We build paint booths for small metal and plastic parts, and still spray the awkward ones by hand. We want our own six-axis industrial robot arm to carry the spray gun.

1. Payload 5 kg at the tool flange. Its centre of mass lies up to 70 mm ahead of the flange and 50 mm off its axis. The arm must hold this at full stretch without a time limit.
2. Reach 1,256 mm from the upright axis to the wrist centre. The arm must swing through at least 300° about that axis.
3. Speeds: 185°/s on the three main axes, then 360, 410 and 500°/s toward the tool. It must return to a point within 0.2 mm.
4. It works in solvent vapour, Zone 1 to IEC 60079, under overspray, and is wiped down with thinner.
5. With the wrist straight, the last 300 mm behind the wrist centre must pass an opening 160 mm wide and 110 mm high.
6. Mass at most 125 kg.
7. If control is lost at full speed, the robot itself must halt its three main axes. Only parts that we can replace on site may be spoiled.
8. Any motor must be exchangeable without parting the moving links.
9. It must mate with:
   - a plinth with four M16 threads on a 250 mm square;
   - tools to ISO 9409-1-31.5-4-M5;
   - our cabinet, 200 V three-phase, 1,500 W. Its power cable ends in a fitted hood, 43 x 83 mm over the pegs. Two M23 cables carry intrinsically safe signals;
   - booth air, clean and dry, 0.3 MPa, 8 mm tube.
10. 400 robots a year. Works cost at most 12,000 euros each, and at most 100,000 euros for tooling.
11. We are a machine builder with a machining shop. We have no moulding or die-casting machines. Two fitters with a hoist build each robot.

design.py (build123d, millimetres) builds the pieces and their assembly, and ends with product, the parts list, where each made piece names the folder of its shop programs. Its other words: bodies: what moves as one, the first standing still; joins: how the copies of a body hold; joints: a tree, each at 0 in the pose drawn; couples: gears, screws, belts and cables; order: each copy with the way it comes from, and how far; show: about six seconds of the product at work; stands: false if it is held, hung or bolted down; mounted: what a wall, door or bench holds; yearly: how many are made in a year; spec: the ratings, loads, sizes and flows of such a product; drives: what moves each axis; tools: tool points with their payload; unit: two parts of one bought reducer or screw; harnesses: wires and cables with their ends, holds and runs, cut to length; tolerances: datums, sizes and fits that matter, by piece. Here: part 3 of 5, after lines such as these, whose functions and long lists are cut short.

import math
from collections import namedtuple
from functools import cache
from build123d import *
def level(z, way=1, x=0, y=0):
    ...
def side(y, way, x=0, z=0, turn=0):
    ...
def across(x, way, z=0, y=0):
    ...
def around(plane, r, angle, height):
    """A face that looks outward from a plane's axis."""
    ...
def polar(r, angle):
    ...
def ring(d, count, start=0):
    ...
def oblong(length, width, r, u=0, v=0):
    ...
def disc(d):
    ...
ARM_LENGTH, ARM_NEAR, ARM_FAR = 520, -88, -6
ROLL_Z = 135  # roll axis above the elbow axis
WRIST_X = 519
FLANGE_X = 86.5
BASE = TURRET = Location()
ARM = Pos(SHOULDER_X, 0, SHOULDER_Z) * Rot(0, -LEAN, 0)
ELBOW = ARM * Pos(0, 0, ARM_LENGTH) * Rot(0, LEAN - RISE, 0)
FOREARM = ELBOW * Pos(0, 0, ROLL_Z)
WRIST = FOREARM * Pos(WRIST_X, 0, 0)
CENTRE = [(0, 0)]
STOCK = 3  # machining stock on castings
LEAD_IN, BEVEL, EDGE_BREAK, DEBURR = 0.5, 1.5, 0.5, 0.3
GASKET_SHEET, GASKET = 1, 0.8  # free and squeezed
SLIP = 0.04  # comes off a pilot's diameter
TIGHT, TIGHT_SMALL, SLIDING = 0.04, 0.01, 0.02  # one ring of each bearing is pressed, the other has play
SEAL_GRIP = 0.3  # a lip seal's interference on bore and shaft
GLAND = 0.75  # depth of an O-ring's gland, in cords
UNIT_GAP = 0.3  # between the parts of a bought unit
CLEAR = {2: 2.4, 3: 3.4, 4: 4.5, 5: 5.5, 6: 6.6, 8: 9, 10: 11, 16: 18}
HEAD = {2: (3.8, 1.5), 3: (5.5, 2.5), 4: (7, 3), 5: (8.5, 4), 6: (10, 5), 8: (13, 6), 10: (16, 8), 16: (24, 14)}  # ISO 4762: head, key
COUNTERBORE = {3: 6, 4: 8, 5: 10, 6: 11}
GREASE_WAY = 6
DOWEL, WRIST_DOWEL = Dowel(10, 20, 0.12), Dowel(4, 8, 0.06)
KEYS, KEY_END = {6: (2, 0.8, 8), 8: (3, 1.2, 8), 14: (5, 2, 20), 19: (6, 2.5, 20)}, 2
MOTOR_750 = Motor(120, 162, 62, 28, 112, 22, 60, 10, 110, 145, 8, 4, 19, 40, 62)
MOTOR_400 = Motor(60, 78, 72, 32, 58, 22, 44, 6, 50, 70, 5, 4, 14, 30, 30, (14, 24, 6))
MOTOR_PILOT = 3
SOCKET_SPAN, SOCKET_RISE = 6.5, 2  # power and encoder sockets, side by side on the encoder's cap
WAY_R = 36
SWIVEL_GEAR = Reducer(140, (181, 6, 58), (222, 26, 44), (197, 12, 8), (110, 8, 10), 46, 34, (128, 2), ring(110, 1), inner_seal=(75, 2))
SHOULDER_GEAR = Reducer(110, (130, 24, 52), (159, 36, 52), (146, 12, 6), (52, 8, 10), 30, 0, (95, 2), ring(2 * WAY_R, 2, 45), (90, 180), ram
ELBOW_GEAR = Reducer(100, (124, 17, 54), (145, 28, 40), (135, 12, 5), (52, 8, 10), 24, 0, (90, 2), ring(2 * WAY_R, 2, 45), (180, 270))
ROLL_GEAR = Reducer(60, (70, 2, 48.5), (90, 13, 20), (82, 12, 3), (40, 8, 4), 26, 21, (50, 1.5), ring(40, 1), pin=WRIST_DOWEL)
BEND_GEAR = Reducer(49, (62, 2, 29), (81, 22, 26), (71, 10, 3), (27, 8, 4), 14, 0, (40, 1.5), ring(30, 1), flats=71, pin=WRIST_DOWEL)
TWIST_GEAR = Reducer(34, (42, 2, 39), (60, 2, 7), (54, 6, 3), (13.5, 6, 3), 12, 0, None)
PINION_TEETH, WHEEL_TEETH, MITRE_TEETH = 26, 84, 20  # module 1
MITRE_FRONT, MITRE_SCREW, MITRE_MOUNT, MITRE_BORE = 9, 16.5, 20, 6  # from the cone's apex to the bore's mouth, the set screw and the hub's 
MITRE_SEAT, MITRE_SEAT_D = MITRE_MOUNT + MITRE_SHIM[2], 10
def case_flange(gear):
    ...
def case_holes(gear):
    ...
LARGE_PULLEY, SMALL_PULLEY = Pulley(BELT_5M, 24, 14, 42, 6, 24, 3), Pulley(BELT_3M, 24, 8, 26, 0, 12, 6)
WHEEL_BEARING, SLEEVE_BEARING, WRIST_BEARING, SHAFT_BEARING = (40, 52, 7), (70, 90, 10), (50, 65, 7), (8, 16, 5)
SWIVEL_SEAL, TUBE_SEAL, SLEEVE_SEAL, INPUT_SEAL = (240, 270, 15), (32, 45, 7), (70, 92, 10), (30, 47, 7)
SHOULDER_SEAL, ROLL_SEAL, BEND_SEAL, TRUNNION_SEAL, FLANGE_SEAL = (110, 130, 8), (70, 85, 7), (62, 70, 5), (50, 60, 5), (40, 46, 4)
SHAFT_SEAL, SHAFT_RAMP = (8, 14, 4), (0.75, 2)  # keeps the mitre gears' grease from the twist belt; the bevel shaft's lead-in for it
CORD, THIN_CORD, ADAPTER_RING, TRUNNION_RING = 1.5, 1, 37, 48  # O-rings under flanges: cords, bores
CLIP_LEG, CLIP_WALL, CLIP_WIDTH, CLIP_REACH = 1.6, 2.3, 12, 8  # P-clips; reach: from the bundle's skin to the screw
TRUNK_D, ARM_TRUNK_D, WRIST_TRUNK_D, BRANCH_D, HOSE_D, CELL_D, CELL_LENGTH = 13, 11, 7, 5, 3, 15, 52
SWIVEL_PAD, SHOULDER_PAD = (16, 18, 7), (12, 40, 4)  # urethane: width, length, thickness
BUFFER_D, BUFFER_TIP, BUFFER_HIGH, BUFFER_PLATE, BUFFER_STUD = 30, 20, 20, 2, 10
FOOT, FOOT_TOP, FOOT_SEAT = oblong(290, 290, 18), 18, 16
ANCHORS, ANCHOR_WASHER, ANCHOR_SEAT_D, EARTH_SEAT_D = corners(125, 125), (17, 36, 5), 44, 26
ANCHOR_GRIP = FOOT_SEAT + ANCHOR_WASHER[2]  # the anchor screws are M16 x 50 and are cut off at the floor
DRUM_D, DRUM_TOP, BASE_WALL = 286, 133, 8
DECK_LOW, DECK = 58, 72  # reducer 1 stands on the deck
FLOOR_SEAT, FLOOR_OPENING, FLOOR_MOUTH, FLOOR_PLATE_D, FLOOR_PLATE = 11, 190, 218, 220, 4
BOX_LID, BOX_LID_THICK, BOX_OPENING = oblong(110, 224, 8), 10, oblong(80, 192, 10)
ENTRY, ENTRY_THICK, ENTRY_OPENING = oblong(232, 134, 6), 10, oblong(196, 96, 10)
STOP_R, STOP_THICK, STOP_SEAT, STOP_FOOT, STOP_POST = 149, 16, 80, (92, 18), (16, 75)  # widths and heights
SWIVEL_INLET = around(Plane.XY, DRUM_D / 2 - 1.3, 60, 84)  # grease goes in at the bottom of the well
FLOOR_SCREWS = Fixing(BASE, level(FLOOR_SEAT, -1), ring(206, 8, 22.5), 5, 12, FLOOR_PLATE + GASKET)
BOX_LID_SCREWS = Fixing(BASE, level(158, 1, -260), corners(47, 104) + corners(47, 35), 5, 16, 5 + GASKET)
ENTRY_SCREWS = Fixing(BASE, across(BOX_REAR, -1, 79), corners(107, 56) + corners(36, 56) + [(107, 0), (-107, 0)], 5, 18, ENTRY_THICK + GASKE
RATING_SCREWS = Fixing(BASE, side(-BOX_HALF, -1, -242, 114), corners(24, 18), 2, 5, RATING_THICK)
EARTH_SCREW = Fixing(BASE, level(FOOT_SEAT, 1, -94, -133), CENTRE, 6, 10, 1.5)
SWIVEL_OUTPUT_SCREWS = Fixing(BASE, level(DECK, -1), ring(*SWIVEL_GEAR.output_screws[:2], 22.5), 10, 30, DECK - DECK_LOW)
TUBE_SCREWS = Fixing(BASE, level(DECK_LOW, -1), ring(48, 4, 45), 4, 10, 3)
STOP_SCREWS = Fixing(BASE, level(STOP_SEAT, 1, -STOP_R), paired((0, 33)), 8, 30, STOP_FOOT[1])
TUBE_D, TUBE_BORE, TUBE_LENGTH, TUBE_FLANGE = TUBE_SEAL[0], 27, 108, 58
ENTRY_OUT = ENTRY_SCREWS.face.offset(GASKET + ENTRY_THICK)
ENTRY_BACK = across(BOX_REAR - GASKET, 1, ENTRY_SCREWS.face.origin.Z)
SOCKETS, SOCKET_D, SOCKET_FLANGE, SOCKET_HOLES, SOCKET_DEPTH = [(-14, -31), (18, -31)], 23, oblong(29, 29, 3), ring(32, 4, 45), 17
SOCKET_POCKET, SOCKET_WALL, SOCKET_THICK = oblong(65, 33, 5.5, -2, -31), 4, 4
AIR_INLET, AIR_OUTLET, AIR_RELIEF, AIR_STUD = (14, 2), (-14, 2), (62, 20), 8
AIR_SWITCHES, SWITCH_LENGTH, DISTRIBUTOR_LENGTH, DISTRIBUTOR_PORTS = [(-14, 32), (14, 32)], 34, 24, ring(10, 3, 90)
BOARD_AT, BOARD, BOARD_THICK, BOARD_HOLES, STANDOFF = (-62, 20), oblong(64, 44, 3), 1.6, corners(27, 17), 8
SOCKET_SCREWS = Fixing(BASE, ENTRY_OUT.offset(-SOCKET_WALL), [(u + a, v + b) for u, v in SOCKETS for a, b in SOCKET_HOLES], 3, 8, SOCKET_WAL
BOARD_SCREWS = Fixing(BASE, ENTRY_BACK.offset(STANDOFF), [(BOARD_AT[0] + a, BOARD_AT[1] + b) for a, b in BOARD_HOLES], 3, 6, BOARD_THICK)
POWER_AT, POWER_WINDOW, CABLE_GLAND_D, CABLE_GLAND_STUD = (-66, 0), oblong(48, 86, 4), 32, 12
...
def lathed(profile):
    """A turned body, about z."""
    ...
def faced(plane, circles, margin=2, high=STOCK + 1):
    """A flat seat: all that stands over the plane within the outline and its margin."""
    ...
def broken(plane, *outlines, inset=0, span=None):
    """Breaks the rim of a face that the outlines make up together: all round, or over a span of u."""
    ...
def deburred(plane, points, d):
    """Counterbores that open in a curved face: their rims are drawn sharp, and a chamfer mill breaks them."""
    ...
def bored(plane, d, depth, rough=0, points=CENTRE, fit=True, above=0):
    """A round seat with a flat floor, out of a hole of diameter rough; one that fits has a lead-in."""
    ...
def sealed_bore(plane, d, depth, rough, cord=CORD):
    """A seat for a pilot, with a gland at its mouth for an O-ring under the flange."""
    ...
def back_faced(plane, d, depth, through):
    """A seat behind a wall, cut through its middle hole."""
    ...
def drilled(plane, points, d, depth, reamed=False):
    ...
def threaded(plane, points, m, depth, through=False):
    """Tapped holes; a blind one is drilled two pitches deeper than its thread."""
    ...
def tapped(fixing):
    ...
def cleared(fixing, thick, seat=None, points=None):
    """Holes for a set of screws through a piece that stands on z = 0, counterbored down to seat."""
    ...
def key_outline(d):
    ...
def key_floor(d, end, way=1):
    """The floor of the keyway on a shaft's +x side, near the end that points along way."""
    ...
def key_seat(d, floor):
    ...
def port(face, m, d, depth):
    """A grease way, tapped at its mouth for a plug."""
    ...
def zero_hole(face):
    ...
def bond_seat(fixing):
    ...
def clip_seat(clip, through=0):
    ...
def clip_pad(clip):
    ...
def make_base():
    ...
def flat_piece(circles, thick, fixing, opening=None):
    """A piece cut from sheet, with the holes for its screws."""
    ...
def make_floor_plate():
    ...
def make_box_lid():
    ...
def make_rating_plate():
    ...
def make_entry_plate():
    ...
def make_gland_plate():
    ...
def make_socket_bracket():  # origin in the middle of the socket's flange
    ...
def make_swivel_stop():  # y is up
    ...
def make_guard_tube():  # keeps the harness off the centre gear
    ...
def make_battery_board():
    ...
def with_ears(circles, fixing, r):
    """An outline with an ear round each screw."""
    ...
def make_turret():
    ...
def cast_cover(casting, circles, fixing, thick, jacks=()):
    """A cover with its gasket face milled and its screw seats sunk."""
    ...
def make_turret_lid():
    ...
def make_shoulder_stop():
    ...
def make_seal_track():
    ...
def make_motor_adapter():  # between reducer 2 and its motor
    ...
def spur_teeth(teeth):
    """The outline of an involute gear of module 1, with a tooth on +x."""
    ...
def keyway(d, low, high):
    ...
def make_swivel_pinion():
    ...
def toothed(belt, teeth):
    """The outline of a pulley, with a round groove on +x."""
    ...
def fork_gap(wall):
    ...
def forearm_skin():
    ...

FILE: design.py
@cache
def forearm_room():
    half, wall = FOREARM_HALF + STOCK, FOREARM_WALL
    with BuildPart() as room:
        add(drafted(SIDE_VIEW, FOREARM_SIDE, [(-half, FOREARM_RIM), (-43, FOREARM_RIM), (-36, wall - 1), (0, wall - FOREARM_CROWN), (36, wall - 1), (43, FOREARM_RIM), (half, FOREARM_RIM)]))
        split(bisect_by=across(ROLL_FACE + FOREARM_WEB + STOCK, 1))
        add(fork_gap(FORK_WALL), mode=Mode.SUBTRACT)
        add(rod(side(0, 1, WRIST_X), BEND_GEAR.flange[0] + 5, -TRUNNION_OUT - STOCK, BEND_CASE_SCREWS.face.origin.Y + STOCK), mode=Mode.SUBTRACT)
        add([rod(side(0, way, WRIST_X), 48, FORK_HALF - STOCK, 55) for way in (-1, 1)])
        add(rod(ALONG_X, ACCESS_D - 2 * STOCK, FORK_ROOT - 10, ACCESS_FACE + STOCK))
        add(spun(ALONG_X, [(0, FOREARM_START - STOCK), (43, FOREARM_START - STOCK), (40, ROLL_FACE - 5), (13, ROLL_FACE - 5), (13, 195), (0, 195)]))
        for plate in (BEND_PLATE_SCREWS, TWIST_PLATE_SCREWS):
            add([prism(plate.face, oblong(40, 28, 4, 0, v), -13, STOCK) for v in (-35.5, 35.5)], mode=Mode.SUBTRACT)
        for clip, v in ((FOREARM_CLIP, -14), (BEND_CLIP, 21)):  # ribs for the clips
            add([prism(clip.face, oblong(15, 60, 5, 0, v), -7, -1), prism(clip.face, clip_pad(clip), -2, STOCK)], mode=Mode.SUBTRACT)
        add(prism(FOREARM_NOZZLE, oblong(12, 28, 5.5, 0, 8), -7, -1), mode=Mode.SUBTRACT)
        add([rod(face, 10, -2, STOCK) for face in (FOREARM_NOZZLE, FOREARM_BOND_SCREW.face)], mode=Mode.SUBTRACT)
    return room.part

def make_forearm():
    with BuildPart() as forearm:
        add(forearm_skin())
        add(forearm_room(), mode=Mode.SUBTRACT)
        for cover, plate in ((FAR_COVER_SCREWS, BEND_PLATE_SCREWS), (NEAR_COVER_SCREWS, TWIST_PLATE_SCREWS)):
            faced(cover.face, FOREARM_SIDE)
            tapped(cover)
            broken(cover.face, FOREARM_SIDE)
            faced(plate.face, oblong(52, 68, 5), 1.5, 12)
            tapped(plate)
        seat, near = BEND_CASE_SCREWS.face, side(-TRUNNION_OUT, -1, WRIST_X)
        faced(seat, case_flange(BEND_GEAR), 0.5, FOREARM_HALF + STOCK + 1 - seat.origin.Y)
        sealed_bore(seat, BEND_GEAR.body[0], seat.origin.Y - FORK_HALF + STOCK + 1, 48, THIN_CORD)
        tapped(BEND_CASE_SCREWS)
        bored(side(-FOREARM_HALF, -1, WRIST_X), WRIST_BEARING[1] + 3, FOREARM_HALF - TRUNNION_OUT, 48, fit=False)
        bored(near, WRIST_BEARING[1] - TIGHT, WRIST_BEARING[2], 48)
        bored(near.offset(-WRIST_BEARING[2]), TRUNNION_SEAL[1], 7 + STOCK, 48)
        back_faced(seat, WRIST_D + 4, seat.origin.Y - FORK_HALF, BEND_GEAR.body[0])
        back_faced(near, WRIST_D + 4, TRUNNION_OUT - FORK_HALF, TRUNNION_SEAL[1])
        bored(ACCESS_SCREWS.face.offset(STOCK), ACCESS_COVER_D + 2, STOCK, ACCESS_D - 2 * STOCK, fit=False, above=1)
        bored(ACCESS_SCREWS.face, ACCESS_D, ACCESS_FACE - FORK_ROOT + FORK_WALL + 1, ACCESS_D - 2 * STOCK, fit=False)
        tapped(ACCESS_SCREWS)
        zero_hole(around(side(0, -1, WRIST_X), 41.6, -90, 43))
        zero_hole(around(ALONG_X, FOREARM_NECK / 2, -90, FOREARM_START + 8))
        bond_seat(FOREARM_BOND_SCREW)
        clip_seat(FOREARM_CLIP, through=7)
        clip_seat(BEND_CLIP, through=7)
        faced(FOREARM_NOZZLE, disc(10), 1.5)
        threaded(FOREARM_NOZZLE, CENTRE, 5, 7, through=True)
        neck, seal, floor = across(FOREARM_START, -1), ROLL_FACE - 9, ROLL_FACE - 1.5
        faced(neck, disc(FOREARM_NECK))
        bored(neck, ROLL_GEAR.flange[0] + 2, seal - FOREARM_START, 80, fit=False)
        bored(across(seal, -1), ROLL_SEAL[1], floor - seal, 26)
        bored(across(floor, -1), ROLL_GEAR.output, ROLL_FACE - floor, 26)
        web = across(ROLL_FACE, -1)
        bored(web, *GUARD_COLLAR, 26, fit=False)
        bored(web.offset(-GUARD_COLLAR[1]), FOREARM_PORT, FOREARM_WEB + 1, 26)
        back_faced(web, 49, FOREARM_WEB, FOREARM_PORT)
        drilled(web, ROLL_OUTPUT_SCREWS.points, CLEAR[4], FOREARM_WEB + 1)
        drilled(web, ROLL_GEAR.dowels, WRIST_DOWEL.d, FOREARM_WEB + 1, reamed=True)
    return forearm.part


def forearm_cover_casting():
    with BuildPart() as cover:
        add(drafted(Plane.XY, FOREARM_SIDE, [(-STOCK, -0.2), (FOREARM_COVER, 0.8)], (0, 9)))
        add(drafted(Plane.XY, FOREARM_SIDE, [(-STOCK - 1, FOREARM_RIM), (FOREARM_COVER - COVER_WALL, FOREARM_RIM + 1)], (0, 5)), mode=Mode.SUBTRACT)
    return cover.part


def make_forearm_cover():
    with BuildPart() as cover:
        add(cast_cover(forearm_cover_casting(), FOREARM_SIDE, NEAR_COVER_SCREWS, FOREARM_COVER, FOREARM_JACKS))
        broken(level(0, -1), FOREARM_SIDE)
        deburred(level(FOREARM_COVER), COVER_HOLES, COUNTERBORE[NEAR_COVER_SCREWS.m])
    return cover.part


def make_access_cover():
    with BuildPart() as cover:
        extrude(outline(disc(ACCESS_COVER_D)), amount=ACCESS_THICK)
        cleared(ACCESS_SCREWS, ACCESS_THICK)
    return cover.part


def ring_blank(size):
    with BuildSketch() as blank:
        Circle(size[1] / 2)
        Circle(size[0] / 2, mode=Mode.SUBTRACT)
    return blank.sketch


def wrist_clamp_ring(size, fixing):
    with BuildPart() as washer:
        extrude(ring_blank(size), amount=size[2])
        cleared(fixing, size[2])
    return washer.part


def make_roll_clamp_ring():
    return wrist_clamp_ring(ROLL_CLAMP_RING, ROLL_OUTPUT_SCREWS)


def make_bend_clamp_ring():
    return wrist_clamp_ring(BEND_CLAMP_RING, BEND_OUTPUT_SCREWS)


def make_roll_guard():  # lines the spinning bore of reducer 4, whose output shuts its collar in
    head, r, bore = FOREARM_PORT / 2 + 0.04, GUARD_D / 2, GUARD_BORE / 2
    rim, step, top = GUARD_COLLAR[0] / 2 - 0.1, FOREARM_WEB - GUARD_COLLAR[1], FOREARM_WEB - 0.2
    with BuildPart() as guard:
        lathed([(bore + 3, 0), (head - LEAD_IN, 0), (head, 1), (head, step), (rim, step), (rim, top), (r, top), (r, GUARD_LENGTH),
                (bore + LEAD_IN, GUARD_LENGTH), (bore, GUARD_LENGTH - LEAD_IN), (bore, 3)])
    return guard.part


# ================================================================ wrist
@cache
def wrist_body_skin():
    half, end = WRIST_HALF + STOCK, NOSE_SEAT + STOCK
    with BuildPart() as skin:
        add(blended(rod(side(0, 1, turn=180), WRIST_D, -half, half), rod(ALONG_X, NOSE_D, 0, end), 2.5))
    return skin.part


@cache
def wrist_body_room():
    half = WRIST_HALF + STOCK
    with BuildPart() as room:
        add(spun(ALONG_Y, [(0, -half), (14.5, -half), (14.5, 13, 3), (7, 13), (7, 26), (28, 26, 3), (28, half), (0, half)]))
        add(spun(ALONG_X, [(0, 0), (12, 0), (12, 36), (18, 36, 3), (18, NOSE_SEAT + STOCK), (0, NOSE_SEAT + STOCK)]))
    return room.part


def make_wrist_body():
    with BuildPart() as body:
        add(wrist_body_skin())
        add(wrist_body_room(), mode=Mode.SUBTRACT)
        far, near, nose = side(WRIST_HALF, 1), side(-WRIST_HALF, -1), NOSE_SCREWS.face
        faced(far, disc(WRIST_D))
        bored(far, BEND_SEAL[1], BEND_SEAL[2], 56)
        bored(far.offset(-BEND_SEAL[2]), BEND_GEAR.body[0] + 2, WRIST_HALF - BEND_SEAL[2] - BEND_FACE - 1.5, 14, fit=False)
        bored(side(BEND_FACE + 1.5, 1), BEND_GEAR.output, 1.5, 14)
        drilled(side(BEND_FACE, 1), BEND_OUTPUT_SCREWS.points, CLEAR[4], WRIST_WEB + 1)
        drilled(side(BEND_FACE, 1), BEND_GEAR.dowels, WRIST_DOWEL.d, WRIST_WEB + 1, reamed=True)
        faced(near, disc(WRIST_D))
        bored(near, WRIST_BEARING[0], WRIST_HALF - TRUNNION_SEAT, 28)
        bored(TRUNNION_SCREWS.face, WRIST_BORE, TRUNNION_SEAT + BEND_FACE - WRIST_WEB, 14)
        tapped(TRUNNION_SCREWS)
        faced(nose, disc(NOSE_D))
        sealed_bore(nose, TWIST_GEAR.body[0], 33, 24)
        tapped(NOSE_SCREWS)
        for mouth in WRIST_PORTS:
            port(mouth, 6, 4, (WRIST_D - WRIST_BORE) / 2 + 1)
        zero_hole(around(SIDE_VIEW, WRIST_D / 2, -90, 27))
    return body.part


def make_wrist_trunnion():  # z from the wrist centre outward; carries the bevel shaft, and its lip keeps the wrist bearing in
    r, pilot, seat = (WRIST_BEARING[0] - SLIDING) / 2, (WRIST_BORE - SLIP) / 2, (SHAFT_BEARING[1] - TIGHT_SMALL) / 2
    low, high, wide, lip = TRUNNION_IN, TRUNNION_TOP, SHAFT_BEARING[2], TRUNNION_OUT + 0.4
    seal, bore = SHAFT_SEAL[1] / 2, TRUNNION_BORE / 2
    with BuildPart() as trunnion:
        lathed([(seat + 0.3, low), (pilot - LEAD_IN, low), (pilot, low + LEAD_IN), (pilot, TRUNNION_SEAT), (r - TRUNNION_CORNER, TRUNNION_SEAT),
                (r, TRUNNION_SEAT + TRUNNION_CORNER), (r, lip), (r + 2, lip), (r + 2, high),
                (seat + 0.3, high), (seat, high - 0.3), (seat, high - wide), (seal, high - wide), (seal, high - wide - 1), (bore, high - wide - 1),
                (bore, SHAFT_SEAL_SEAT), (seal, SHAFT_SEAL_SEAT), (seal, low + wide + 0.7), (seal + 0.2, low + wide), (seat, low + wide), (seat, low + 0.3)])
        drilled(level(high), TRUNNION_SCREWS.points, CLEAR[3], TRUNNION_SCREWS.grip + 0.5)
    return trunnion.part


def make_bevel_shaft():  # its keyway is taped over while it passes the seal
    stub, r, seat, (lead, ramp) = (MITRE_BORE - SLIDING) / 2, (SHAFT_BEARING[0] - SLIDING) / 2, MITRE_SEAT_D / 2, SHAFT_RAMP
    with BuildPart() as shaft:
        lathed([(0, MITRE_FRONT), (stub - 0.3, MITRE_FRONT), (stub, MITRE_FRONT + 0.3), (stub, MITRE_SEAT), (seat, MITRE_SEAT), (seat, TRUNNION_IN), (r, TRUNNION_IN),
                (r, PULLEY_END - ramp), (r - lead, PULLEY_END), (0, PULLEY_END)])
        key_seat(MITRE_BORE, key_floor(MITRE_BORE, MITRE_FRONT, -1))
        key_seat(SMALL_PULLEY.bore, key_floor(SMALL_PULLEY.bore, PULLEY_END))
    return shaft.part


def make_nose_ring():  # z along the twist axis, from the wrist centre
    r, case, seal, clamp = NOSE_RING_D / 2, TWIST_GEAR.flange[0] / 2, FLANGE_SEAL[1] / 2, TWIST_FACE - TWIST_GEAR.flange[1]
    low, bore = NOSE_SEAT + 0.3, FLANGE_D / 2 + 0.5
    with BuildPart() as nose:
        lathed([(case + LEAD_IN, low), (r - 1, low), (r, low + 3), (r, NOSE_END - 1), (r - 1, NOSE_END), (seal + 0.3, NOSE_END), (seal, NOSE_END - 0.3),
                (seal, NOSE_END - FLANGE_SEAL[2]), (bore, NOSE_END - FLANGE_SEAL[2]), (bore, clamp), (case, clamp), (case, low + LEAD_IN)])
        head = NOSE_SEAT + NOSE_SCREWS.grip
        bored(level(NOSE_END), COUNTERBORE[3], NOSE_END - head, points=NOSE_SCREWS.points, fit=False)
        drilled(level(head), NOSE_SCREWS.points, CLEAR[3], head - clamp + 0.5)
        zero_hole(around(Plane.XY, r, -90, TWIST_FACE + 2))  # its mate is the flange's pin hole
    return nose.part


def make_tool_flange():  # ISO 9409-1-31.5-4-M5
    r, pilot, (recess, deep), low, face = FLANGE_D / 2, TWIST_GEAR.output / 2, FLANGE_RECESS, TWIST_FACE - 1.5, level(FLANGE_X)
    with BuildPart() as flange:
        lathed([(0, TWIST_FACE), (pilot, TWIST_FACE), (pilot, low + 0.3), (pilot + 0.3, low), (r - LEAD_IN, low), (r, low + 1), (r, FLANGE_X - LEAD_IN), (r - LEAD_IN, FLANGE_X),
                (recess / 2 + LEAD_IN, FLANGE_X), (recess / 2, FLANGE_X - LEAD_IN), (recess / 2, FLANGE_X - deep), (0, FLANGE_X - deep)])
        drilled(face.offset(-deep), FLANGE_SCREWS.points, CLEAR[3], FLANGE_SCREWS.grip + 0.5)
        threaded(face, ring(FLANGE_PCD, 4, 45), FLANGE_M, 8)
        drilled(face, [polar(FLANGE_PCD / 2, 90)], FLANGE_M, 7, reamed=True)
    return flange.part


# ================================================================ gaskets
def gasket(circles, fixing, opening):
    return flat_piece(circles, GASKET_SHEET, fixing, opening)


def make_floor_gasket():
    return gasket(disc(FLOOR_PLATE_D), FLOOR_SCREWS, outline(disc(FLOOR_OPENING)))


def make_box_gasket():
    return gasket(BOX_LID, BOX_LID_SCREWS, outline(BOX_OPENING))


def make_entry_gasket():
    return gasket(ENTRY, ENTRY_SCREWS, outline(ENTRY_OPENING))


def make_gland_gasket():
    return gasket(GLAND_PLATE, GLAND_PLATE_SCREWS, outline(POWER_WINDOW))


def make_turret_gasket():
    return gasket(TURRET_PLAN, LID_SCREWS, outline(TURRET_PLAN, TURRET_RIM))


def make_can_gasket():
    return gasket(disc(CAN_D - 6), CAP_SCREWS, outline(disc(CAN_OPENING)))


def make_pear_gasket():
    with BuildPart() as sheet:
        extrude(with_ears(PEAR, PEAR_SCREWS, PEAR_EAR), amount=GASKET_SHEET)
        extrude(outline(PEAR, CHEEK_RIM), amount=GASKET_SHEET, mode=Mode.SUBTRACT)
        with Locations(*PEAR_SCREWS.points):
            Hole(CLEAR[PEAR_SCREWS.m] / 2)
    return sheet.part


def make_hatch_gasket():
    return gasket(HATCH, HATCH_SCREWS, outline(HATCH_OPENING))


def make_duct_gasket():
    return gasket(DUCT_CHEEK, DUCT_SCREWS, outline(DUCT_CHEEK, ELBOW_RIM - 1))


def make_belt_cover_gasket():
    return gasket(BELT_CHEEK, BELT_COVER_SCREWS, outline(BELT_CHEEK, ELBOW_RIM))


def make_top_gasket():
    return gasket(TOP_COVER, TOP_SCREWS, outline(TOP_OPENING))


def make_rear_gasket():
    return gasket(disc(BODY_D), REAR_SCREWS, outline(disc(BODY_D), 13))


def make_access_gasket():
    return gasket(disc(ACCESS_COVER_D), ACCESS_SCREWS, outline(disc(ACCESS_D)))


def make_forearm_gasket():
    return gasket(FOREARM_SIDE, NEAR_COVER_SCREWS, outline(FOREARM_SIDE, FOREARM_RIM))


# ================================================================ bought units
def turned(profile):
    with BuildPart() as piece:
        revolve(section(profile), Axis.Z)
    return piece.part


def shim_ring(d, outer, thick):
    with BuildPart() as shim:
        with BuildSketch():
            Circle(outer / 2)
            Circle(d / 2 + 0.03, mode=Mode.SUBTRACT)  # the hole runs a little over the shaft
        extrude(amount=thick)
    return shim.part


def collar(bore, d, low, high):
    return turned([(bore / 2, low), (d / 2, low), (d / 2, high), (bore / 2, high)])


def ball_track(size, play=0):
    """The line between a bearing's rings; the balls are a rib on the inner one."""
    bore, d, width = size
    r, rib = (bore + 0.325 * (d - bore)) / 2 + play, 0.1 * (d - bore)
    return [(r, 0), (r, 0.35 * width), (r + rib, 0.45 * width), (r + rib, 0.55 * width), (r, 0.65 * width), (r, width)]


def inner_ring(size):
    bore, _, width = size
    return turned([(bore / 2, 0), *ball_track(size), (bore / 2, width)])


def outer_ring(size):
    r, width = size[1] / 2, size[2]
    return turned([(r - 0.3, 0), (r, 0.3), (r, width - 0.3), (r - 0.3, width), *ball_track(size, 0.2)[::-1]])


def o_ring(bore, cord):
    with BuildPart() as seal:
        Torus((bore + cord) / 2, cord / 2)
    return seal.part


def lip_seal(size):
    """Its closed back lies on z = 0."""
    lip, r, width = (size[0] - SEAL_GRIP) / 2, (size[1] + SEAL_GRIP) / 2, size[2]
    t = min(r - lip, width) / 4
    return turned([(lip + t / 2, 0), (r, 0), (r, width), (r - t, width), (r - t, t), (lip + 1.5 * t, t), (lip + 1.5 * t, 0.8 * width), (lip + t / 2, 0.8 * width),
                   (lip, 0.65 * width), (lip, 0.55 * width)])


def cap_screw(m, length):
    (head, key), tip = HEAD[m], min(0.12 * m, 0.6)
    with BuildPart() as screw:
        revolve(section([(0, -length), (m / 2 - tip, -length), (m / 2, tip - length), (m / 2, 0), (head / 2, 0), (head / 2, 0.9 * m), (head / 2 - 0.09 * m, m), (0, m)]), Axis.Z)
        with BuildSketch(Plane.XY.offset(m)):
            RegularPolygon(key / 2, 6, major_radius=False)
        extrude(amount=-0.55 * m, mode=Mode.SUBTRACT)
    return screw.part


def set_screw(m, length):
    tip = min(0.12 * m, 0.6)
    with BuildPart() as screw:
        revolve(section([(0, -length), (m / 2 - tip, -length), (m / 2, tip - length), (m / 2, 0), (0, 0)]), Axis.Z)
        with BuildSketch():
            RegularPolygon(m / 4, 6, major_radius=False)
        extrude(amount=-0.39 * length, mode=Mode.SUBTRACT)
    return screw.part


def motor_stator(motor):
    with BuildPart() as stator:
        with BuildSketch():
            Rectangle(motor.square, motor.square)
            Circle(motor.diagonal / 2, mode=Mode.INTERSECT)
        extrude(amount=-motor.stator)
        with BuildSketch(Plane.XY.offset(-motor.flange)):  # the corners are cut back for the screws
            with PolarLocations(motor.pcd / 2 + motor.m, 4, 45):
                Circle(HEAD[motor.m][0] / 2 + motor.m + 1)
        extrude(amount=-motor.stator, mode=Mode.SUBTRACT)
        add(rod(Plane.XY, motor.pilot - SLIP, 0, MOTOR_PILOT))
        with PolarLocations(motor.pcd / 2, motor.count, -45):
            Hole(CLEAR[motor.m] / 2)
        add(rod(Plane.XY, motor.rotor_d + 1, 8 - motor.stator, -12), mode=Mode.SUBTRACT)
        Hole(motor.shaft / 2 + 0.05)
        if motor.seal:
            add(rod(level(MOTOR_PILOT), motor.seal[1], -motor.seal[2], 0), mode=Mode.SUBTRACT)
    return stator.part


def motor_brake(motor):
    return collar(motor.shaft + 1, motor.brake_d, -motor.stator - motor.brake, -motor.stator)


def motor_sockets(motor):
    """The face in which a motor's two sockets lie."""
    return across(motor.encoder_d / 2 + SOCKET_RISE, 1, -motor.stator - motor.brake - motor.encoder / 2)


def motor_encoder(motor):
    top, mouth = -motor.stator - motor.brake, motor_sockets(motor)
    with BuildPart() as encoder:
        revolve(section([(0, top - motor.encoder), (motor.encoder_d / 2, top - motor.encoder, 2), (motor.encoder_d / 2, top),
                         (motor.shaft / 2 + 0.5, top), (motor.shaft / 2 + 0.5, top - 8), (0, top - 8)]), Axis.Z)
        add(prism(mouth, oblong(25, 11, 1), -9, 0))
        add([prism(mouth, oblong(10.3, 7.3, 0.2, -SOCKET_SPAN), -6.2, 0), prism(mouth, oblong(9.2, 4.6, 0.2, SOCKET_SPAN), -3.2, 0)], mode=Mode.SUBTRACT)
    return encoder.part


def shaft_end(d, end):
    """The parallel key at the end of a bought shaft."""
    add(key_floor(d, end) * parallel_key(d))


def motor_rotor(motor, end_screw=None):
    with BuildPart() as rotor:
        add(rod(Plane.XY, motor.shaft - 0.01, -motor.stator - motor.brake - 6, motor.reach))
        add(rod(Plane.XY, motor.rotor_d, 8.3 - motor.stator, -12.3))
        shaft_end(motor.shaft, motor.reach)
        if end_screw:
            add(rod(Plane.XY, end_screw.m, motor.reach - SHAFT_TAP_DEPTH, motor.reach), mode=Mode.SUBTRACT)
    return rotor.part


def reducer_case(gear, taps=()):
    (d, low, high), (_, seat, back), m = gear.body, gear.flange, gear.case_screws[2]
    with BuildPart() as case:
        add(rod(Plane.XY, d - SLIP, low, high))
        chamfer(case.edges().filter_by(GeomType.CIRCLE), LEAD_IN)
        add(prism(Plane.XY, case_flange(gear), seat, back, SLIP / 2))
        add(rod(Plane.XY, gear.output + 2 * UNIT_GAP, 0, high - 5), mode=Mode.SUBTRACT)
        Hole(gear.hub / 2 + UNIT_GAP)
        with Locations(*case_holes(gear)):
            Hole(CLEAR[m] / 2)
        for at in taps:
            add(rod(Plane.XY, 5, high - ELBOW_GEAR_TAP_DEPTH, high, at), mode=Mode.SUBTRACT)
    return case.part


def output_holes(gear):
    circle, count, m = gear.output_screws
    return ring(circle, count, 180 / count), m, 2 * m + 1


def reducer_output(gear):
    (points, m, depth), r, high = output_holes(gear), (gear.output - SLIP) / 2, gear.body[2] - 5 - UNIT_GAP
    with BuildPart() as output:
        revolve(section([(0, 0), (r - gear.ramp[0], 0), (r, gear.ramp[1]), (r, high), (0, high)]), Axis.Z)
        add(rod(Plane.XY, gear.hub + 2 * UNIT_GAP, 0 if gear.hollow else 12 - UNIT_GAP, gear.body[2]), mode=Mode.SUBTRACT)
        add([rod(Plane.XY, m, 0, depth, at) for at in points], mode=Mode.SUBTRACT)
        for at in gear.dowels:
            add(rod(Plane.XY, gear.pin.d - TIGHT_SMALL, 0, gear.pin.length / 2, at), mode=Mode.SUBTRACT)
        for angle in gear.ways:
            add(rod(Plane.XY, GREASE_WAY, 0, gear.body[2], polar(WAY_R, angle)), mode=Mode.SUBTRACT)
        for bore, cord in filter(None, (gear.seal, gear.inner_seal)):
            inside, outside = bore / 2 - 0.35 * cord, bore / 2 + cord
            revolve(section([(inside, 0), (outside, 0), (outside, GLAND * cord), (inside, GLAND * cord)]), Axis.Z, mode=Mode.SUBTRACT)
    return output.part


def reducer_input(gear, d, end, with_key=True):
    with BuildPart() as shaft:
        add(rod(Plane.XY, gear.hub, 12, gear.body[2]))
        add(rod(Plane.XY, d - 0.01, gear.body[2], end))
        if with_key:
            shaft_end(d, end)
        else:  # the key goes in after the spacer
            add(prism(key_floor(d, end), key_outline(d), 0, d), mode=Mode.SUBTRACT)
    return shaft.part


def make_centre_gear():
    low, seat = TURRET_FLOOR - MOTOR_400.reach - DECK, GEAR_ROOF - DECK
    with BuildPart() as gear:
        extrude(Pos(0, 0, low) * spur_teeth(WHEEL_TEETH), amount=10, dir=(0, 0, 1))
        add([rod(Plane.XY, SWIVEL_GEAR.hub, 36, low), rod(Plane.XY, WHEEL_BEARING[0] + 3, low, seat), rod(Plane.XY, WHEEL_BEARING[0] + TIGHT / 2, low, seat + WHEEL_BEARING[2])])
        Hole(SWIVEL_GEAR.hollow / 2)
    return gear.part


def make_shoulder_input():
    tip, end = SHOULDER_GEAR.body[2] + ADAPTER_THICK - MOTOR_750.reach, SHOULDER_GEAR.body[2] + 12
    nose, r, m = 12, SHOULDER_GEAR.hub / 2, INPUT_GEAR_SCREW.m
    with BuildPart() as gear:
        revolve(section([(0, nose), (r - INPUT_RAMP[0], nose), (r, nose + INPUT_RAMP[1]), (r, end), (0, end)]), Axis.Z)
        chamfer(gear.edges().sort_by(Axis.Z)[-1], 1)
        add([rod(Plane.XY, MOTOR_750.shaft, tip, end), keyway(MOTOR_750.shaft, tip, end)], mode=Mode.SUBTRACT)
        add([rod(Plane.XY, CLEAR[m], nose, tip), rod(Plane.XY, COUNTERBORE[m], nose, tip - INPUT_GEAR_SCREW.grip)], mode=Mode.SUBTRACT)
    return gear.part


def make_roll_input():
    end = ROLL_FACE - ROLL_INPUT
    with BuildPart() as shaft:
        add([rod(Plane.XY, ROLL_GEAR.hub, 0.5, end), rod(Plane.XY, ROLL_INPUT_D - SLIP, ROLL_GEAR.body[2] + UNIT_GAP, end)])
        Hole(ROLL_GEAR.hollow / 2)
        add([rod(Plane.XY, 3, end - 5, end, at) for at in ROLL_PULLEY_SCREWS.points], mode=Mode.SUBTRACT)
    return shaft.part


def pulley(size, m, flanged=True):
    with BuildPart() as wheel:
        extrude(Pos(0, 0, size.hub) * toothed(size.belt, size.teeth), amount=size.length - size.hub)
        if flanged:
            add([rod(Plane.XY, size.flange_d, z, z + 1) for z in (size.hub, size.length - 1)])
        add(rod(Plane.XY, 2 * size.bore, 0, size.length))
        Hole(size.bore / 2)
        add(keyway(size.bore, 0, size.length), mode=Mode.SUBTRACT)
        add(rod(side(0, 1, 0, size.screw_z), m, 0, size.flange_d), mode=Mode.SUBTRACT)
    return wheel.part


def timing_belt(belt, first, second, span):
    """An endless belt round pulleys of so many teeth, at the origin and at x = span."""
    r1, r2 = (n * belt.pitch / (2 * math.pi) for n in (first, second))
    pulleys, tilt = [(0, 0, r1), (span, 0, r2)], math.asin((r1 - r2) / span)
    wrap, run = r1 * (math.pi / 2 + tilt), span * math.cos(tilt)
    half = wrap + run + r2 * (math.pi / 2 - tilt)

    def along(s, depth):
        if not 0 <= s <= half:
            x, y = along(-s if s < 0 else 2 * half - s, depth)
            return x, -y
        turn = min(s, wrap) / r1 + max(s - wrap - run, 0) / r2
        share = min(max((s - wrap) / run, 0), 1)
        r = r1 + (r2 - r1) * share - belt.land - depth
        return span * share - r * math.cos(turn), r * math.sin(turn)

    count, width, depth = round(2 * half / belt.pitch), belt.groove / 2, 0.85 * belt.depth
    tooth = [(-width, 0), (-width / 2, depth), (width / 2, depth), (width, 0)]
    with BuildPart() as band:
        inside = Wire.make_polygon([along(2 * half * k / count + u, v) for k in range(count) for u, v in tooth])
        extrude(Face(outline(pulleys, -belt.back).outer_wire(), [inside]), amount=belt.width / 2, both=True)
    return band.part


def make_mitre_gear():  # origin at the apex of the pitch cone
    r, toe, lean, bore = MITRE_TEETH / 2, 0.7, math.sqrt(0.5), MITRE_BORE / 2
    flank = [(-1.6, 0.86), (-0.7, 0.86), (0, 0.72), (0.5, 0.54), (1, 0.3)]  # height over the pitch cone, half thickness
    heel = [Vector(r + h * lean, w, r - h * lean) for h, w in flank + [(h, -w) for h, w in flank[::-1]]]
    root = (r - 1.25 * lean, r + 1.25 * lean)
    with BuildPart() as gear:
        revolve(section([(bore, MITRE_FRONT), (5, MITRE_FRONT), (toe * root[0], toe * root[1]), root, (8, 12), (8, MITRE_MOUNT), (bore, MITRE_MOUNT)]), Axis.Z)
        with PolarLocations(0, MITRE_TEETH):
            add(Solid.make_loft([Wire.make_polygon([p * f for p in heel]) for f in (0.99, toe + 0.01)], ruled=True))
        add([keyway(MITRE_BORE, 0, MITRE_MOUNT), rod(side(0, 1, 0, MITRE_SCREW), 3, 0, r)], mode=Mode.SUBTRACT)
    return gear.part


def p_clip(d):
    reach, r = d / 2 + CLIP_REACH, d / 2 + CLIP_WALL
    with BuildPart() as clip:
        with BuildSketch(Plane.YZ):
            Polygon((-6, 0), (reach + 1, 0), (reach + 1, CLIP_LEG), (-6, CLIP_LEG), align=None)
            with Locations((reach, r)):
                Circle(r - 0.1)
                Circle(d / 2, mode=Mode.SUBTRACT)
        extrude(amount=CLIP_WIDTH / 2, both=True)
        Hole(5.3 / 2)
    return clip.part


def hexagon(flats, high):
    with BuildSketch() as section_of:
        RegularPolygon(flats / 2, 6, major_radius=False)
    return Solid.extrude(section_of.face(), (0, 0, high))


def make_signal_socket():  # M23, mounted from behind
    with BuildPart() as socket:
        add(prism(Plane.XY, SOCKET_FLANGE, -SOCKET_THICK, 0))
        with Locations(*SOCKET_HOLES):
            Hole(SOCKET_SCREWS.m / 2)
        add([rod(Plane.XY, 20, -SOCKET_DEPTH, 0), rod(Plane.XY, SOCKET_D, 0, 21)])
        add(rod(Plane.XY, 20, 7, 21), mode=Mode.SUBTRACT)
    return socket.part


def make_power_socket():  # heavy-duty insert, size 10B
    with BuildPart() as socket:
        add([prism(Plane.XY, POWER_INSERT, -POWER_TAIL, POWER_HIGH), prism(Plane.XY, POWER_EARS, 12, 15)])
        add(prism(Plane.XY, POWER_INSERT, POWER_HIGH - 12, POWER_HIGH, 1.5), mode=Mode.SUBTRACT)
    return socket.part


def make_socket_housing():
    with BuildPart() as housing:
        extrude(outline(POWER_FLANGE), amount=POWER_SCREWS.grip)
        with Locations(*POWER_SCREWS.points):
            Hole(CLEAR[POWER_SCREWS.m] / 2)
        extrude(outline(POWER_HOUSING), amount=POWER_HIGH)
        add([prism(Plane.XY, POWER_CUT_OUT, 0, 12), prism(Plane.XY, POWER_HOUSING, 12, POWER_HIGH, 3)], mode=Mode.SUBTRACT)
    return housing.part


def make_locking_lever():  # drawn shut: its two hooks reach over the hood's pegs
    cheek, t = [(2, 16, 6), (2, 42, 6), (-26, 46, 3), (-26, 34, 3)], 1.2
    with BuildPart() as lever:
        add(prism(SIDE_VIEW, cheek, -36.5 - t, 36.5 + t))
        add([prism(Plane.XY, oblong(54, 73, 0.5), 0, 60), prism(SIDE_VIEW, [(0, 39, 3.5), (10, 38, 3.5)], -40, 40)], mode=Mode.SUBTRACT)
    return lever.part


def make_cable_gland():  # shut by its sealing plug until it goes on the cabinet's cable
    with BuildPart() as gland:
        add([hexagon(36, 5), rod(Plane.XY, CABLE_GLAND_D, -CABLE_GLAND_STUD, 26), Pos(0, 0, 10) * hexagon(36, 13)])
        add(rod(Plane.XY, 22, -CABLE_GLAND_STUD, 12), mode=Mode.SUBTRACT)
    return gland.part


def make_gland_nut():
    with BuildPart() as nut:
        add(hexagon(36, 5))
        Hole(CABLE_GLAND_D / 2)
    return nut.part


def make_air_inlet():
    with BuildPart() as fitting:
        add([hexagon(17, 12), rod(Plane.XY, 14, 0, 28)])
        Hole(3)
        add(rod(Plane.XY, 12, 0, AIR_STUD + 3), mode=Mode.SUBTRACT)
    return fitting.part

def make_air_distributor():  # the air inlet sits on its stud
    stud = ENTRY_THICK + AIR_STUD
    with BuildPart() as fitting:
        add([hexagon(19, 10), rod(Plane.XY, 18, 0, DISTRIBUTOR_LENGTH), rod(Plane.XY, 12, -stud, 0)])
        add([rod(Plane.XY, 6, -stud, 4), rod(Plane.XY, 14, 4, 9), *(rod(Plane.XY, HOSE_D, 9, DISTRIBUTOR_LENGTH, at) for at in DISTRIBUTOR_PORTS)], mode=Mode.SUBTRACT)
    return fitting.part


def make_exhaust_valve():
    with BuildPart() as valve:
        add([hexagon(19, 10), rod(Plane.XY, 17, 0, 28)])
        Hole(3.5)
        add(rod(Plane.XY, 12, 0, AIR_STUD + 3), mode=Mode.SUBTRACT)
    return valve.part


def make_safety_valve():
    with BuildPart() as valve:
        add([hexagon(19, 8), rod(Plane.XY, 17, 0, 20), rod(Plane.XY, 12, -ENTRY_THICK, 0)])
        add(rod(Plane.XY, 7, -ENTRY_THICK, 4), mode=Mode.SUBTRACT)
    return valve.part


def make_purge_nozzle():
    with BuildPart() as nozzle:
        add([hexagon(8, 12), rod(Plane.XY, 5, -5, 0), rod(NOZZLE_MOUTH, 7.6, -13, 0)])
        add([rod(NOZZLE_MOUTH, HOSE_D, -13, 0), rod(Plane.XY, 2.5, -5, 12)], mode=Mode.SUBTRACT)
    return nozzle.part


def air_switch(stud):
    with BuildPart() as switch:
        add([hexagon(19, 10), rod(Plane.XY, 18, 0, SWITCH_LENGTH), rod(Plane.XY, 12, -stud, 0)])
        add(prism(level(SWITCH_LENGTH), oblong(7.7, 6.1, 0.2), -5.2, 0), mode=Mode.SUBTRACT)
    return switch.part


def make_pressure_switch():
    return air_switch(ENTRY_THICK) - rod(Plane.XY, 2, -ENTRY_THICK, 4)


def make_flow_switch():  # the purge air leaves through it, and the exhaust valve sits on its stud
    stud = ENTRY_THICK + AIR_STUD
    return air_switch(stud) - rod(Plane.XY, 7, -stud, 20) - rod(across(0, 1, 16), 6, -10, 10)


def standoff(m, flats, length, stud, socket):
    with BuildPart() as pillar:
        add([hexagon(flats, length), rod(Plane.XY, m, -stud, 0)])
        add(rod(Plane.XY, m, length - socket, length), mode=Mode.SUBTRACT)
    return pillar.part


def dowel(size):
    r, free, end, lead = size.d / 2, (size.d - size.play) / 2, size.length / 2, size.d / 20
    return turned([(0, -end), (r - lead, -end), (free, 3 * lead - end), (free, lead), (r, lead), (r, end - 3 * lead), (r - lead, end), (0, end)])


def parallel_key(d):
    with BuildPart() as key:
        extrude(outline(key_outline(d), 0.01), amount=KEYS[d][0])
    return key.part


def stop_pad(size):
    with BuildPart() as pad:
        Box(*size, align=(Align.CENTER, Align.CENTER, Align.MIN))
    return pad.part


def make_elbow_buffer():
    return turned([(0, BUFFER_PLATE), (BUFFER_D / 2, BUFFER_PLATE), (BUFFER_TIP / 2 + 2, BUFFER_HIGH, 3), (0, BUFFER_HIGH)])


def make_buffer_stud():
    return turned([(0, -BUFFER_STUD), (4, -BUFFER_STUD), (4, 0), (BUFFER_D / 2, 0), (BUFFER_D / 2, BUFFER_PLATE), (0, BUFFER_PLATE)])


def make_earth_lug():
    with BuildPart() as lug:
        extrude(outline([(0, 0, 6.5), (5, 0, 4.5)]), amount=EARTH_SCREW.grip)
        add(rod(across(0, 1, 6.4), 8, 7, 30))
        add(prism(Plane.XY, oblong(2.4, 5, 0.5, 8), 0, 5))
        add(rod(across(0, 1, 6.4), 5.5, 12, 30), mode=Mode.SUBTRACT)
        Hole(CLEAR[6] / 2)
    return lug.part


# ================================================================ places
def on(frame, plane, height=0, turn=0):
    return frame * plane.location * Pos(0, 0, height) * Rot(0, 0, turn)


def seated(fixing, height=0):
    return on(fixing.frame, fixing.face, height)


def covering(fixing):
    return seated(fixing, GASKET)


def sealing(fixing):
    return seated(fixing, (GASKET - GASKET_SHEET) / 2)


def screws(fixing):
    screw = cap_screw(fixing.m, fixing.length)
    return [seated(fixing, fixing.grip) * Pos(u, v) * screw for u, v in fixing.points]


def inside_entry(at, height=0):
    return ENTRY_BACK.location * Pos(-at[0], at[1], height)


def radial(place, r, z):
    """The place of a set screw whose top lies at r, on a hub's +y side."""
    return on(place, side(r, 1, 0, z))


SWIVEL_UNIT, SHOULDER_UNIT, ELBOW_UNIT = on(BASE, level(DECK)), on(TURRET, shoulder(HUB_FACE, 1, 180)), on(ARM, side(HEAD_FACE, 1, 0, ARM_LENGTH))
ELBOW_CASE, ELBOW_INPUT = on(ELBOW, side(HEAD_FACE, 1)), on(ELBOW, side(HEAD_FACE, 1, turn=ELBOW_TURN))
SHOULDER_OUTPUT = on(ARM, side(HUB_FACE, 1))
ROLL_UNIT, BEND_UNIT, TWIST_UNIT = on(FOREARM, across(ROLL_FACE, -1)), on(WRIST, side(BEND_FACE, 1)), on(WRIST, across(TWIST_FACE, -1))
SWIVEL_MOTOR = on(TURRET, flipped(SWIVEL_MOTOR_SCREWS.face), turn=90)
SHOULDER_MOTOR = on(TURRET, flipped(SHOULDER_MOTOR_SCREWS.face), turn=180)
ELBOW_MOTOR = on(ELBOW, ELBOW_PLATE_SCREWS.face, turn=-90)
ROLL_MOTOR = on(ELBOW, across(ROLL_MOTOR_X, 1, ROLL_Z + ROLL_SPAN), turn=225)
BEND_MOTOR, TWIST_MOTOR = on(FOREARM, BEND_PLATE_SCREWS.face, turn=90), on(FOREARM, TWIST_PLATE_SCREWS.face, turn=90)
MIDDLE_MOTORS, SMALL_MOTORS = [SWIVEL_MOTOR, ELBOW_MOTOR], [ROLL_MOTOR, BEND_MOTOR, TWIST_MOTOR]
SMALL_ROTORS = [ROLL_MOTOR * Rot(0, 0, 180 / SMALL_PULLEY.teeth), BEND_MOTOR, TWIST_MOTOR]
PINION = Pos(SWIVEL_MOTOR_X, 0, TURRET_FLOOR - MOTOR_400.reach) * Rot(0, 0, -90)
TRUNNION, NOSE = on(WRIST, SIDE_VIEW), on(WRIST, ALONG_X)
MITRES, TWIST_INPUT = [TRUNNION, NOSE * Rot(0, 0, 180 / MITRE_TEETH)], TWIST_UNIT * Rot(0, 0, 180 - 180 / MITRE_TEETH)
MITRE_KEYS = [on(TRUNNION, key_floor(MITRE_BORE, MITRE_FRONT, -1)), on(TWIST_INPUT, key_floor(MITRE_BORE, TWIST_FACE - MITRE_FRONT))]
LARGE_PULLEY_Y = ELBOW_MOTOR_Y + ELBOW_PLATE_THICK + 1
LARGE_PULLEYS = [ELBOW_MOTOR * Pos(0, 0, LARGE_PULLEY_Y - ELBOW_MOTOR_Y), ELBOW_INPUT * Pos(0, 0, LARGE_PULLEY_Y - HEAD_FACE)]
SMALL_PULLEYS = [*(rotor * Pos(0, 0, PULLEY_Y - WRIST_MOTOR_Y) for rotor in SMALL_ROTORS), BEND_UNIT * Pos(0, 0, PULLEY_Y - BEND_FACE), TRUNNION * Pos(0, 0, PULLEY_Y)]
SLEEVES = [on(fixing.frame, flipped(fixing.face)) for fixing in (SHOULDER_SLEEVE_SCREWS, ELBOW_SLEEVE_SCREWS)]
ARM_MOUTHS = [on(ARM, side(HUB_NEAR, 1)), on(ARM, side(HEAD_NEAR, 1, 0, ARM_LENGTH))]
SHAFT_BEARINGS = [TRUNNION * Pos(0, 0, z) for z in (TRUNNION_IN, TRUNNION_TOP - SHAFT_BEARING[2])]
CLIPS = [BASE_CLIP, TURRET_CLIP, CHEEK_CLIP, LOW_ARM_CLIP, HIGH_ARM_CLIP, DUCT_CLIP, ROLL_CLIP, FOREARM_CLIP, BEND_CLIP, HOSE_CLIP]
CAN_PILLAR = seated(SHOULDER_MOTOR_SCREWS) * Pos(*CAN_NOZZLE_AT)
NOZZLES = [on(FOREARM, FOREARM_NOZZLE), CAN_PILLAR * Pos(0, 0, PILLAR) * Rot(0, 0, 75), on(ELBOW, ELBOW_NOZZLE)]
PORTS = [on(BASE, SWIVEL_INLET), on(TURRET, SWIVEL_OUTLET), *(on(ARM, mouth) for mouth, _ in ARM_PORTS)]
DOWELS = [unit * Pos(*at) for unit, gear in ((SWIVEL_UNIT, SWIVEL_GEAR), (SHOULDER_OUTPUT, SHOULDER_GEAR), (ELBOW_UNIT, ELBOW_GEAR)) for at in gear.dowels]
WRIST_DOWELS = [unit * Pos(*at) for unit, gear in ((ROLL_UNIT, ROLL_GEAR), (BEND_UNIT, BEND_GEAR)) for at in gear.dowels]
SWIVEL_PADS = [on(BASE, side(way * STOP_POST[0] / 2, way, -STOP_R, STOP_SEAT + STOP_POST[1] - SWIVEL_PAD[1] / 2)) for way in (-1, 1)]
SHOULDER_PADS = [on(seated(BAR_SCREWS), side(way * BAR_WIDE / 2, way, 0, BAR_THICK / 2, 90)) for way in (-1, 1)]
BUFFERS = [on(ELBOW, seat) for seat in BUFFER_SEATS]
CELL = on(seated(CELL_CLIP), across(-CELL_LENGTH / 2, 1, CELL_D / 2 + CLIP_WALL, CELL_D / 2 + CLIP_REACH))
O_RINGS = {  # the face into which the gland is sunk, bore, cord
    **{f"{name} output ring": (unit * Rot(180, 0, 0), *gear.seal) for name, unit, gear in (
        ("Swivel", SWIVEL_UNIT, SWIVEL_GEAR), ("Shoulder", SHOULDER_UNIT, SHOULDER_GEAR), ("Elbow", ELBOW_UNIT, ELBOW_GEAR), ("Roll", ROLL_UNIT, ROLL_GEAR),
        ("Bend", BEND_UNIT, BEND_GEAR))},
    **{f"{name} ring": (seated(fixing), pilot + 2 * LEAD_IN, cord) for name, fixing, pilot, cord in (
        ("Guard tube", TUBE_SCREWS, TUBE_D, CORD), ("Shoulder case", SHOULDER_CASE_SCREWS, SHOULDER_GEAR.body[0], CORD),
        ("Shoulder sleeve", SHOULDER_SLEEVE_SCREWS, SLEEVE_PILOT, CORD), ("Elbow case", ELBOW_CASE_SCREWS, ELBOW_GEAR.body[0], CORD),
        ("Elbow sleeve", ELBOW_SLEEVE_SCREWS, SLEEVE_PILOT, CORD), ("Roll case", ROLL_CASE_SCREWS, ROLL_GEAR.body[0], CORD),
        ("Bend case", BEND_CASE_SCREWS, BEND_GEAR.body[0], THIN_CORD), ("Twist case", NOSE_SCREWS, TWIST_GEAR.body[0], CORD),
        ("Swivel motor", SWIVEL_MOTOR_SCREWS, MOTOR_400.pilot, THIN_CORD))},
    "Swivel inner ring": (SWIVEL_UNIT * Rot(180, 0, 0), *SWIVEL_GEAR.inner_seal),
    "Adapter ring": (on(TURRET, shoulder(ADAPTER_Y, -1)), ADAPTER_RING, CORD),
    "Trunnion ring": (on(WRIST, flipped(TRUNNION_SCREWS.face)), TRUNNION_RING, THIN_CORD)}


def in_gland(name):
    place, bore, cord = O_RINGS[name]
    return place * Pos(0, 0, -GLAND * cord / 2) * o_ring(bore, cord)


def copies(piece, places):
    return [place * piece for place in places]


if __name__ == "__main__":
    assembly = Compound(children=[
        BASE * make_base(),  # Base-1
        *copies(collar(*ANCHOR_WASHER[:2], 0, ANCHOR_WASHER[2]), [Pos(x, y, FOOT_SEAT) for x, y in ANCHORS]),  # Anchor washer
        *copies(cap_screw(16, ANCHOR_GRIP), [Pos(x, y, ANCHOR_GRIP) for x, y in ANCHORS]),  # Anchor screw
        seated(EARTH_SCREW) * Rot(0, 0, -10) * make_earth_lug(),  # Earth lug-1
        *screws(EARTH_SCREW),  # Earth screw
        sealing(FLOOR_SCREWS) * make_floor_gasket(),  # Floor gasket-1
        covering(FLOOR_SCREWS) * make_floor_plate(),  # Floor plate-1
        *screws(FLOOR_SCREWS),  # Floor plate screw
        sealing(BOX_LID_SCREWS) * make_box_gasket(),  # Box gasket-1
        covering(BOX_LID_SCREWS) * make_box_lid(),  # Box lid-1
        *screws(BOX_LID_SCREWS),  # Box lid screw
        seated(RATING_SCREWS) * make_rating_plate(),  # Rating plate-1
        *screws(RATING_SCREWS),  # Rating plate screw
        sealing(ENTRY_SCREWS) * make_entry_gasket(),  # Entry gasket-1
        covering(ENTRY_SCREWS) * make_entry_plate(),  # Entry plate-1
        *screws(ENTRY_SCREWS),  # Entry plate screw
        sealing(GLAND_PLATE_SCREWS) * make_gland_gasket(),  # Gland gasket-1
        covering(GLAND_PLATE_SCREWS) * make_gland_plate(),  # Gland plate-1
        *screws(GLAND_PLATE_SCREWS),  # Gland plate screw
        seated(GLAND_PLATE_SCREWS, GLAND_PLATE_SCREWS.grip) * make_cable_gland(),  # Cable gland-1
        covering(GLAND_PLATE_SCREWS) * Rot(180, 0, 90) * make_gland_nut(),  # Gland nut-1
        Pos(POWER_SCREWS.face.origin) * make_socket_bracket(),  # Socket bracket-1
        *screws(SOCKET_BRACKET_SCREWS),  # Socket bracket screw
        seated(POWER_SCREWS) * make_power_socket(),  # Power socket-1
        seated(POWER_SCREWS) * make_socket_housing(),  # Power socket housing-1
        seated(POWER_SCREWS) * Rot(0, 0, 180) * make_locking_lever(),  # Power socket lever-1
        *screws(POWER_SCREWS),  # Power socket screw
        *copies(make_signal_socket(), [seated(SOCKET_SCREWS) * Pos(u, v) for u, v in SOCKETS]),  # Signal socket
        *screws(SOCKET_SCREWS),  # Socket screw
        ENTRY_OUT.location * Pos(*AIR_INLET) * make_air_inlet(),  # Air inlet-1
        inside_entry(AIR_INLET) * make_air_distributor(),  # Air distributor-1
        ENTRY_OUT.location * Pos(*AIR_OUTLET) * make_exhaust_valve(),  # Exhaust valve-1
        inside_entry(AIR_OUTLET) * make_flow_switch(),  # Flow switch-1
        ENTRY_OUT.location * Pos(*AIR_RELIEF) * make_safety_valve(),  # Safety valve-1
        *copies(make_pressure_switch(), map(inside_entry, AIR_SWITCHES)),  # Pressure switch
        *screws(BOND_SCREWS),  # Earth bond screw
        *copies(standoff(3, 5.5, STANDOFF, 6, 6), [ENTRY_BACK.location * Pos(u, v) for u, v in BOARD_SCREWS.points]),  # Standoff
        seated(BOARD_SCREWS) * Pos(*BOARD_AT) * make_battery_board(),  # Battery board-1
        *screws(BOARD_SCREWS),  # Board screw
        CELL * collar(0, CELL_D, 0, CELL_LENGTH),  # Backup battery-1
        on(BASE, across(-STOP_R - STOP_THICK / 2, 1, STOP_SEAT)) * make_swivel_stop(),  # Swivel stop-1
        *copies(stop_pad(SWIVEL_PAD), SWIVEL_PADS),  # Stop buffer
        *screws(STOP_SCREWS),  # Stop screw
        on(BASE, level(DRUM_TOP, -1)) * lip_seal(SWIVEL_SEAL),  # Swivel seal-1
        SWIVEL_UNIT * reducer_output(SWIVEL_GEAR),  # Swivel reducer shaft-1
        *screws(SWIVEL_OUTPUT_SCREWS),  # Swivel output screw
        Pos(0, 0, DECK_LOW) * make_guard_tube(),  # Guard tube-1
        *screws(TUBE_SCREWS),  # Guard tube screw

        TURRET * make_turret(),  # Turret-1
        Pos(0, 0, TRACK_LOW) * make_seal_track(),  # Seal track-1
        seated(BAR_SCREWS) * make_shoulder_stop(),  # Shoulder stop-1
        *screws(BAR_SCREWS),  # Shoulder stop screw
        *copies(stop_pad(SHOULDER_PAD), SHOULDER_PADS),  # Shoulder buffer
        on(TURRET, shoulder(SHOULDER_SEAL_SEAT, 1)) * lip_seal(SHOULDER_SEAL),  # Shoulder seal-1
        SWIVEL_UNIT * reducer_case(SWIVEL_GEAR),  # Swivel reducer case-1
        *screws(SWIVEL_CASE_SCREWS),  # Swivel case screw
        SWIVEL_UNIT * make_centre_gear(),  # Centre gear-1
        Pos(0, 0, GEAR_ROOF) * inner_ring(WHEEL_BEARING),  # Gear bearing inner-1
        Pos(0, 0, GEAR_ROOF) * outer_ring(WHEEL_BEARING),  # Gear bearing outer-1
        on(TURRET, level(GEAR_ROOF + WHEEL_BEARING[2] + TUBE_SEAL[2] + 1, -1)) * lip_seal(TUBE_SEAL),  # Tube seal-1
        *copies(set_screw(10, 10), PORTS),  # Port plug
        *copies(dowel(DOWEL), DOWELS),  # Output dowel
        PINION * make_swivel_pinion(),  # Swivel pinion-1
        *screws(SWIVEL_MOTOR_SCREWS),  # Swivel motor screw
        sealing(LID_SCREWS) * make_turret_gasket(),  # Turret gasket-1
        covering(LID_SCREWS) * make_turret_lid(),  # Turret lid-1
        *screws(LID_SCREWS),  # Turret lid screw
        SHOULDER_UNIT * reducer_case(SHOULDER_GEAR),  # Shoulder reducer case-1
        SHOULDER_OUTPUT * reducer_output(SHOULDER_GEAR),  # Shoulder reducer output-1
        SHOULDER_UNIT * make_shoulder_input(),  # Shoulder input gear-1
        *screws(INPUT_GEAR_SCREW),  # Input gear screw
        on(TURRET, shoulder(ADAPTER_Y, 1)) * make_motor_adapter(),  # Motor adapter-1
        on(TURRET, shoulder(ADAPTER_Y + 3 + INPUT_SEAL[2], -1)) * lip_seal(INPUT_SEAL),  # Input seal-1
        *screws(SHOULDER_CASE_SCREWS),  # Shoulder case screw
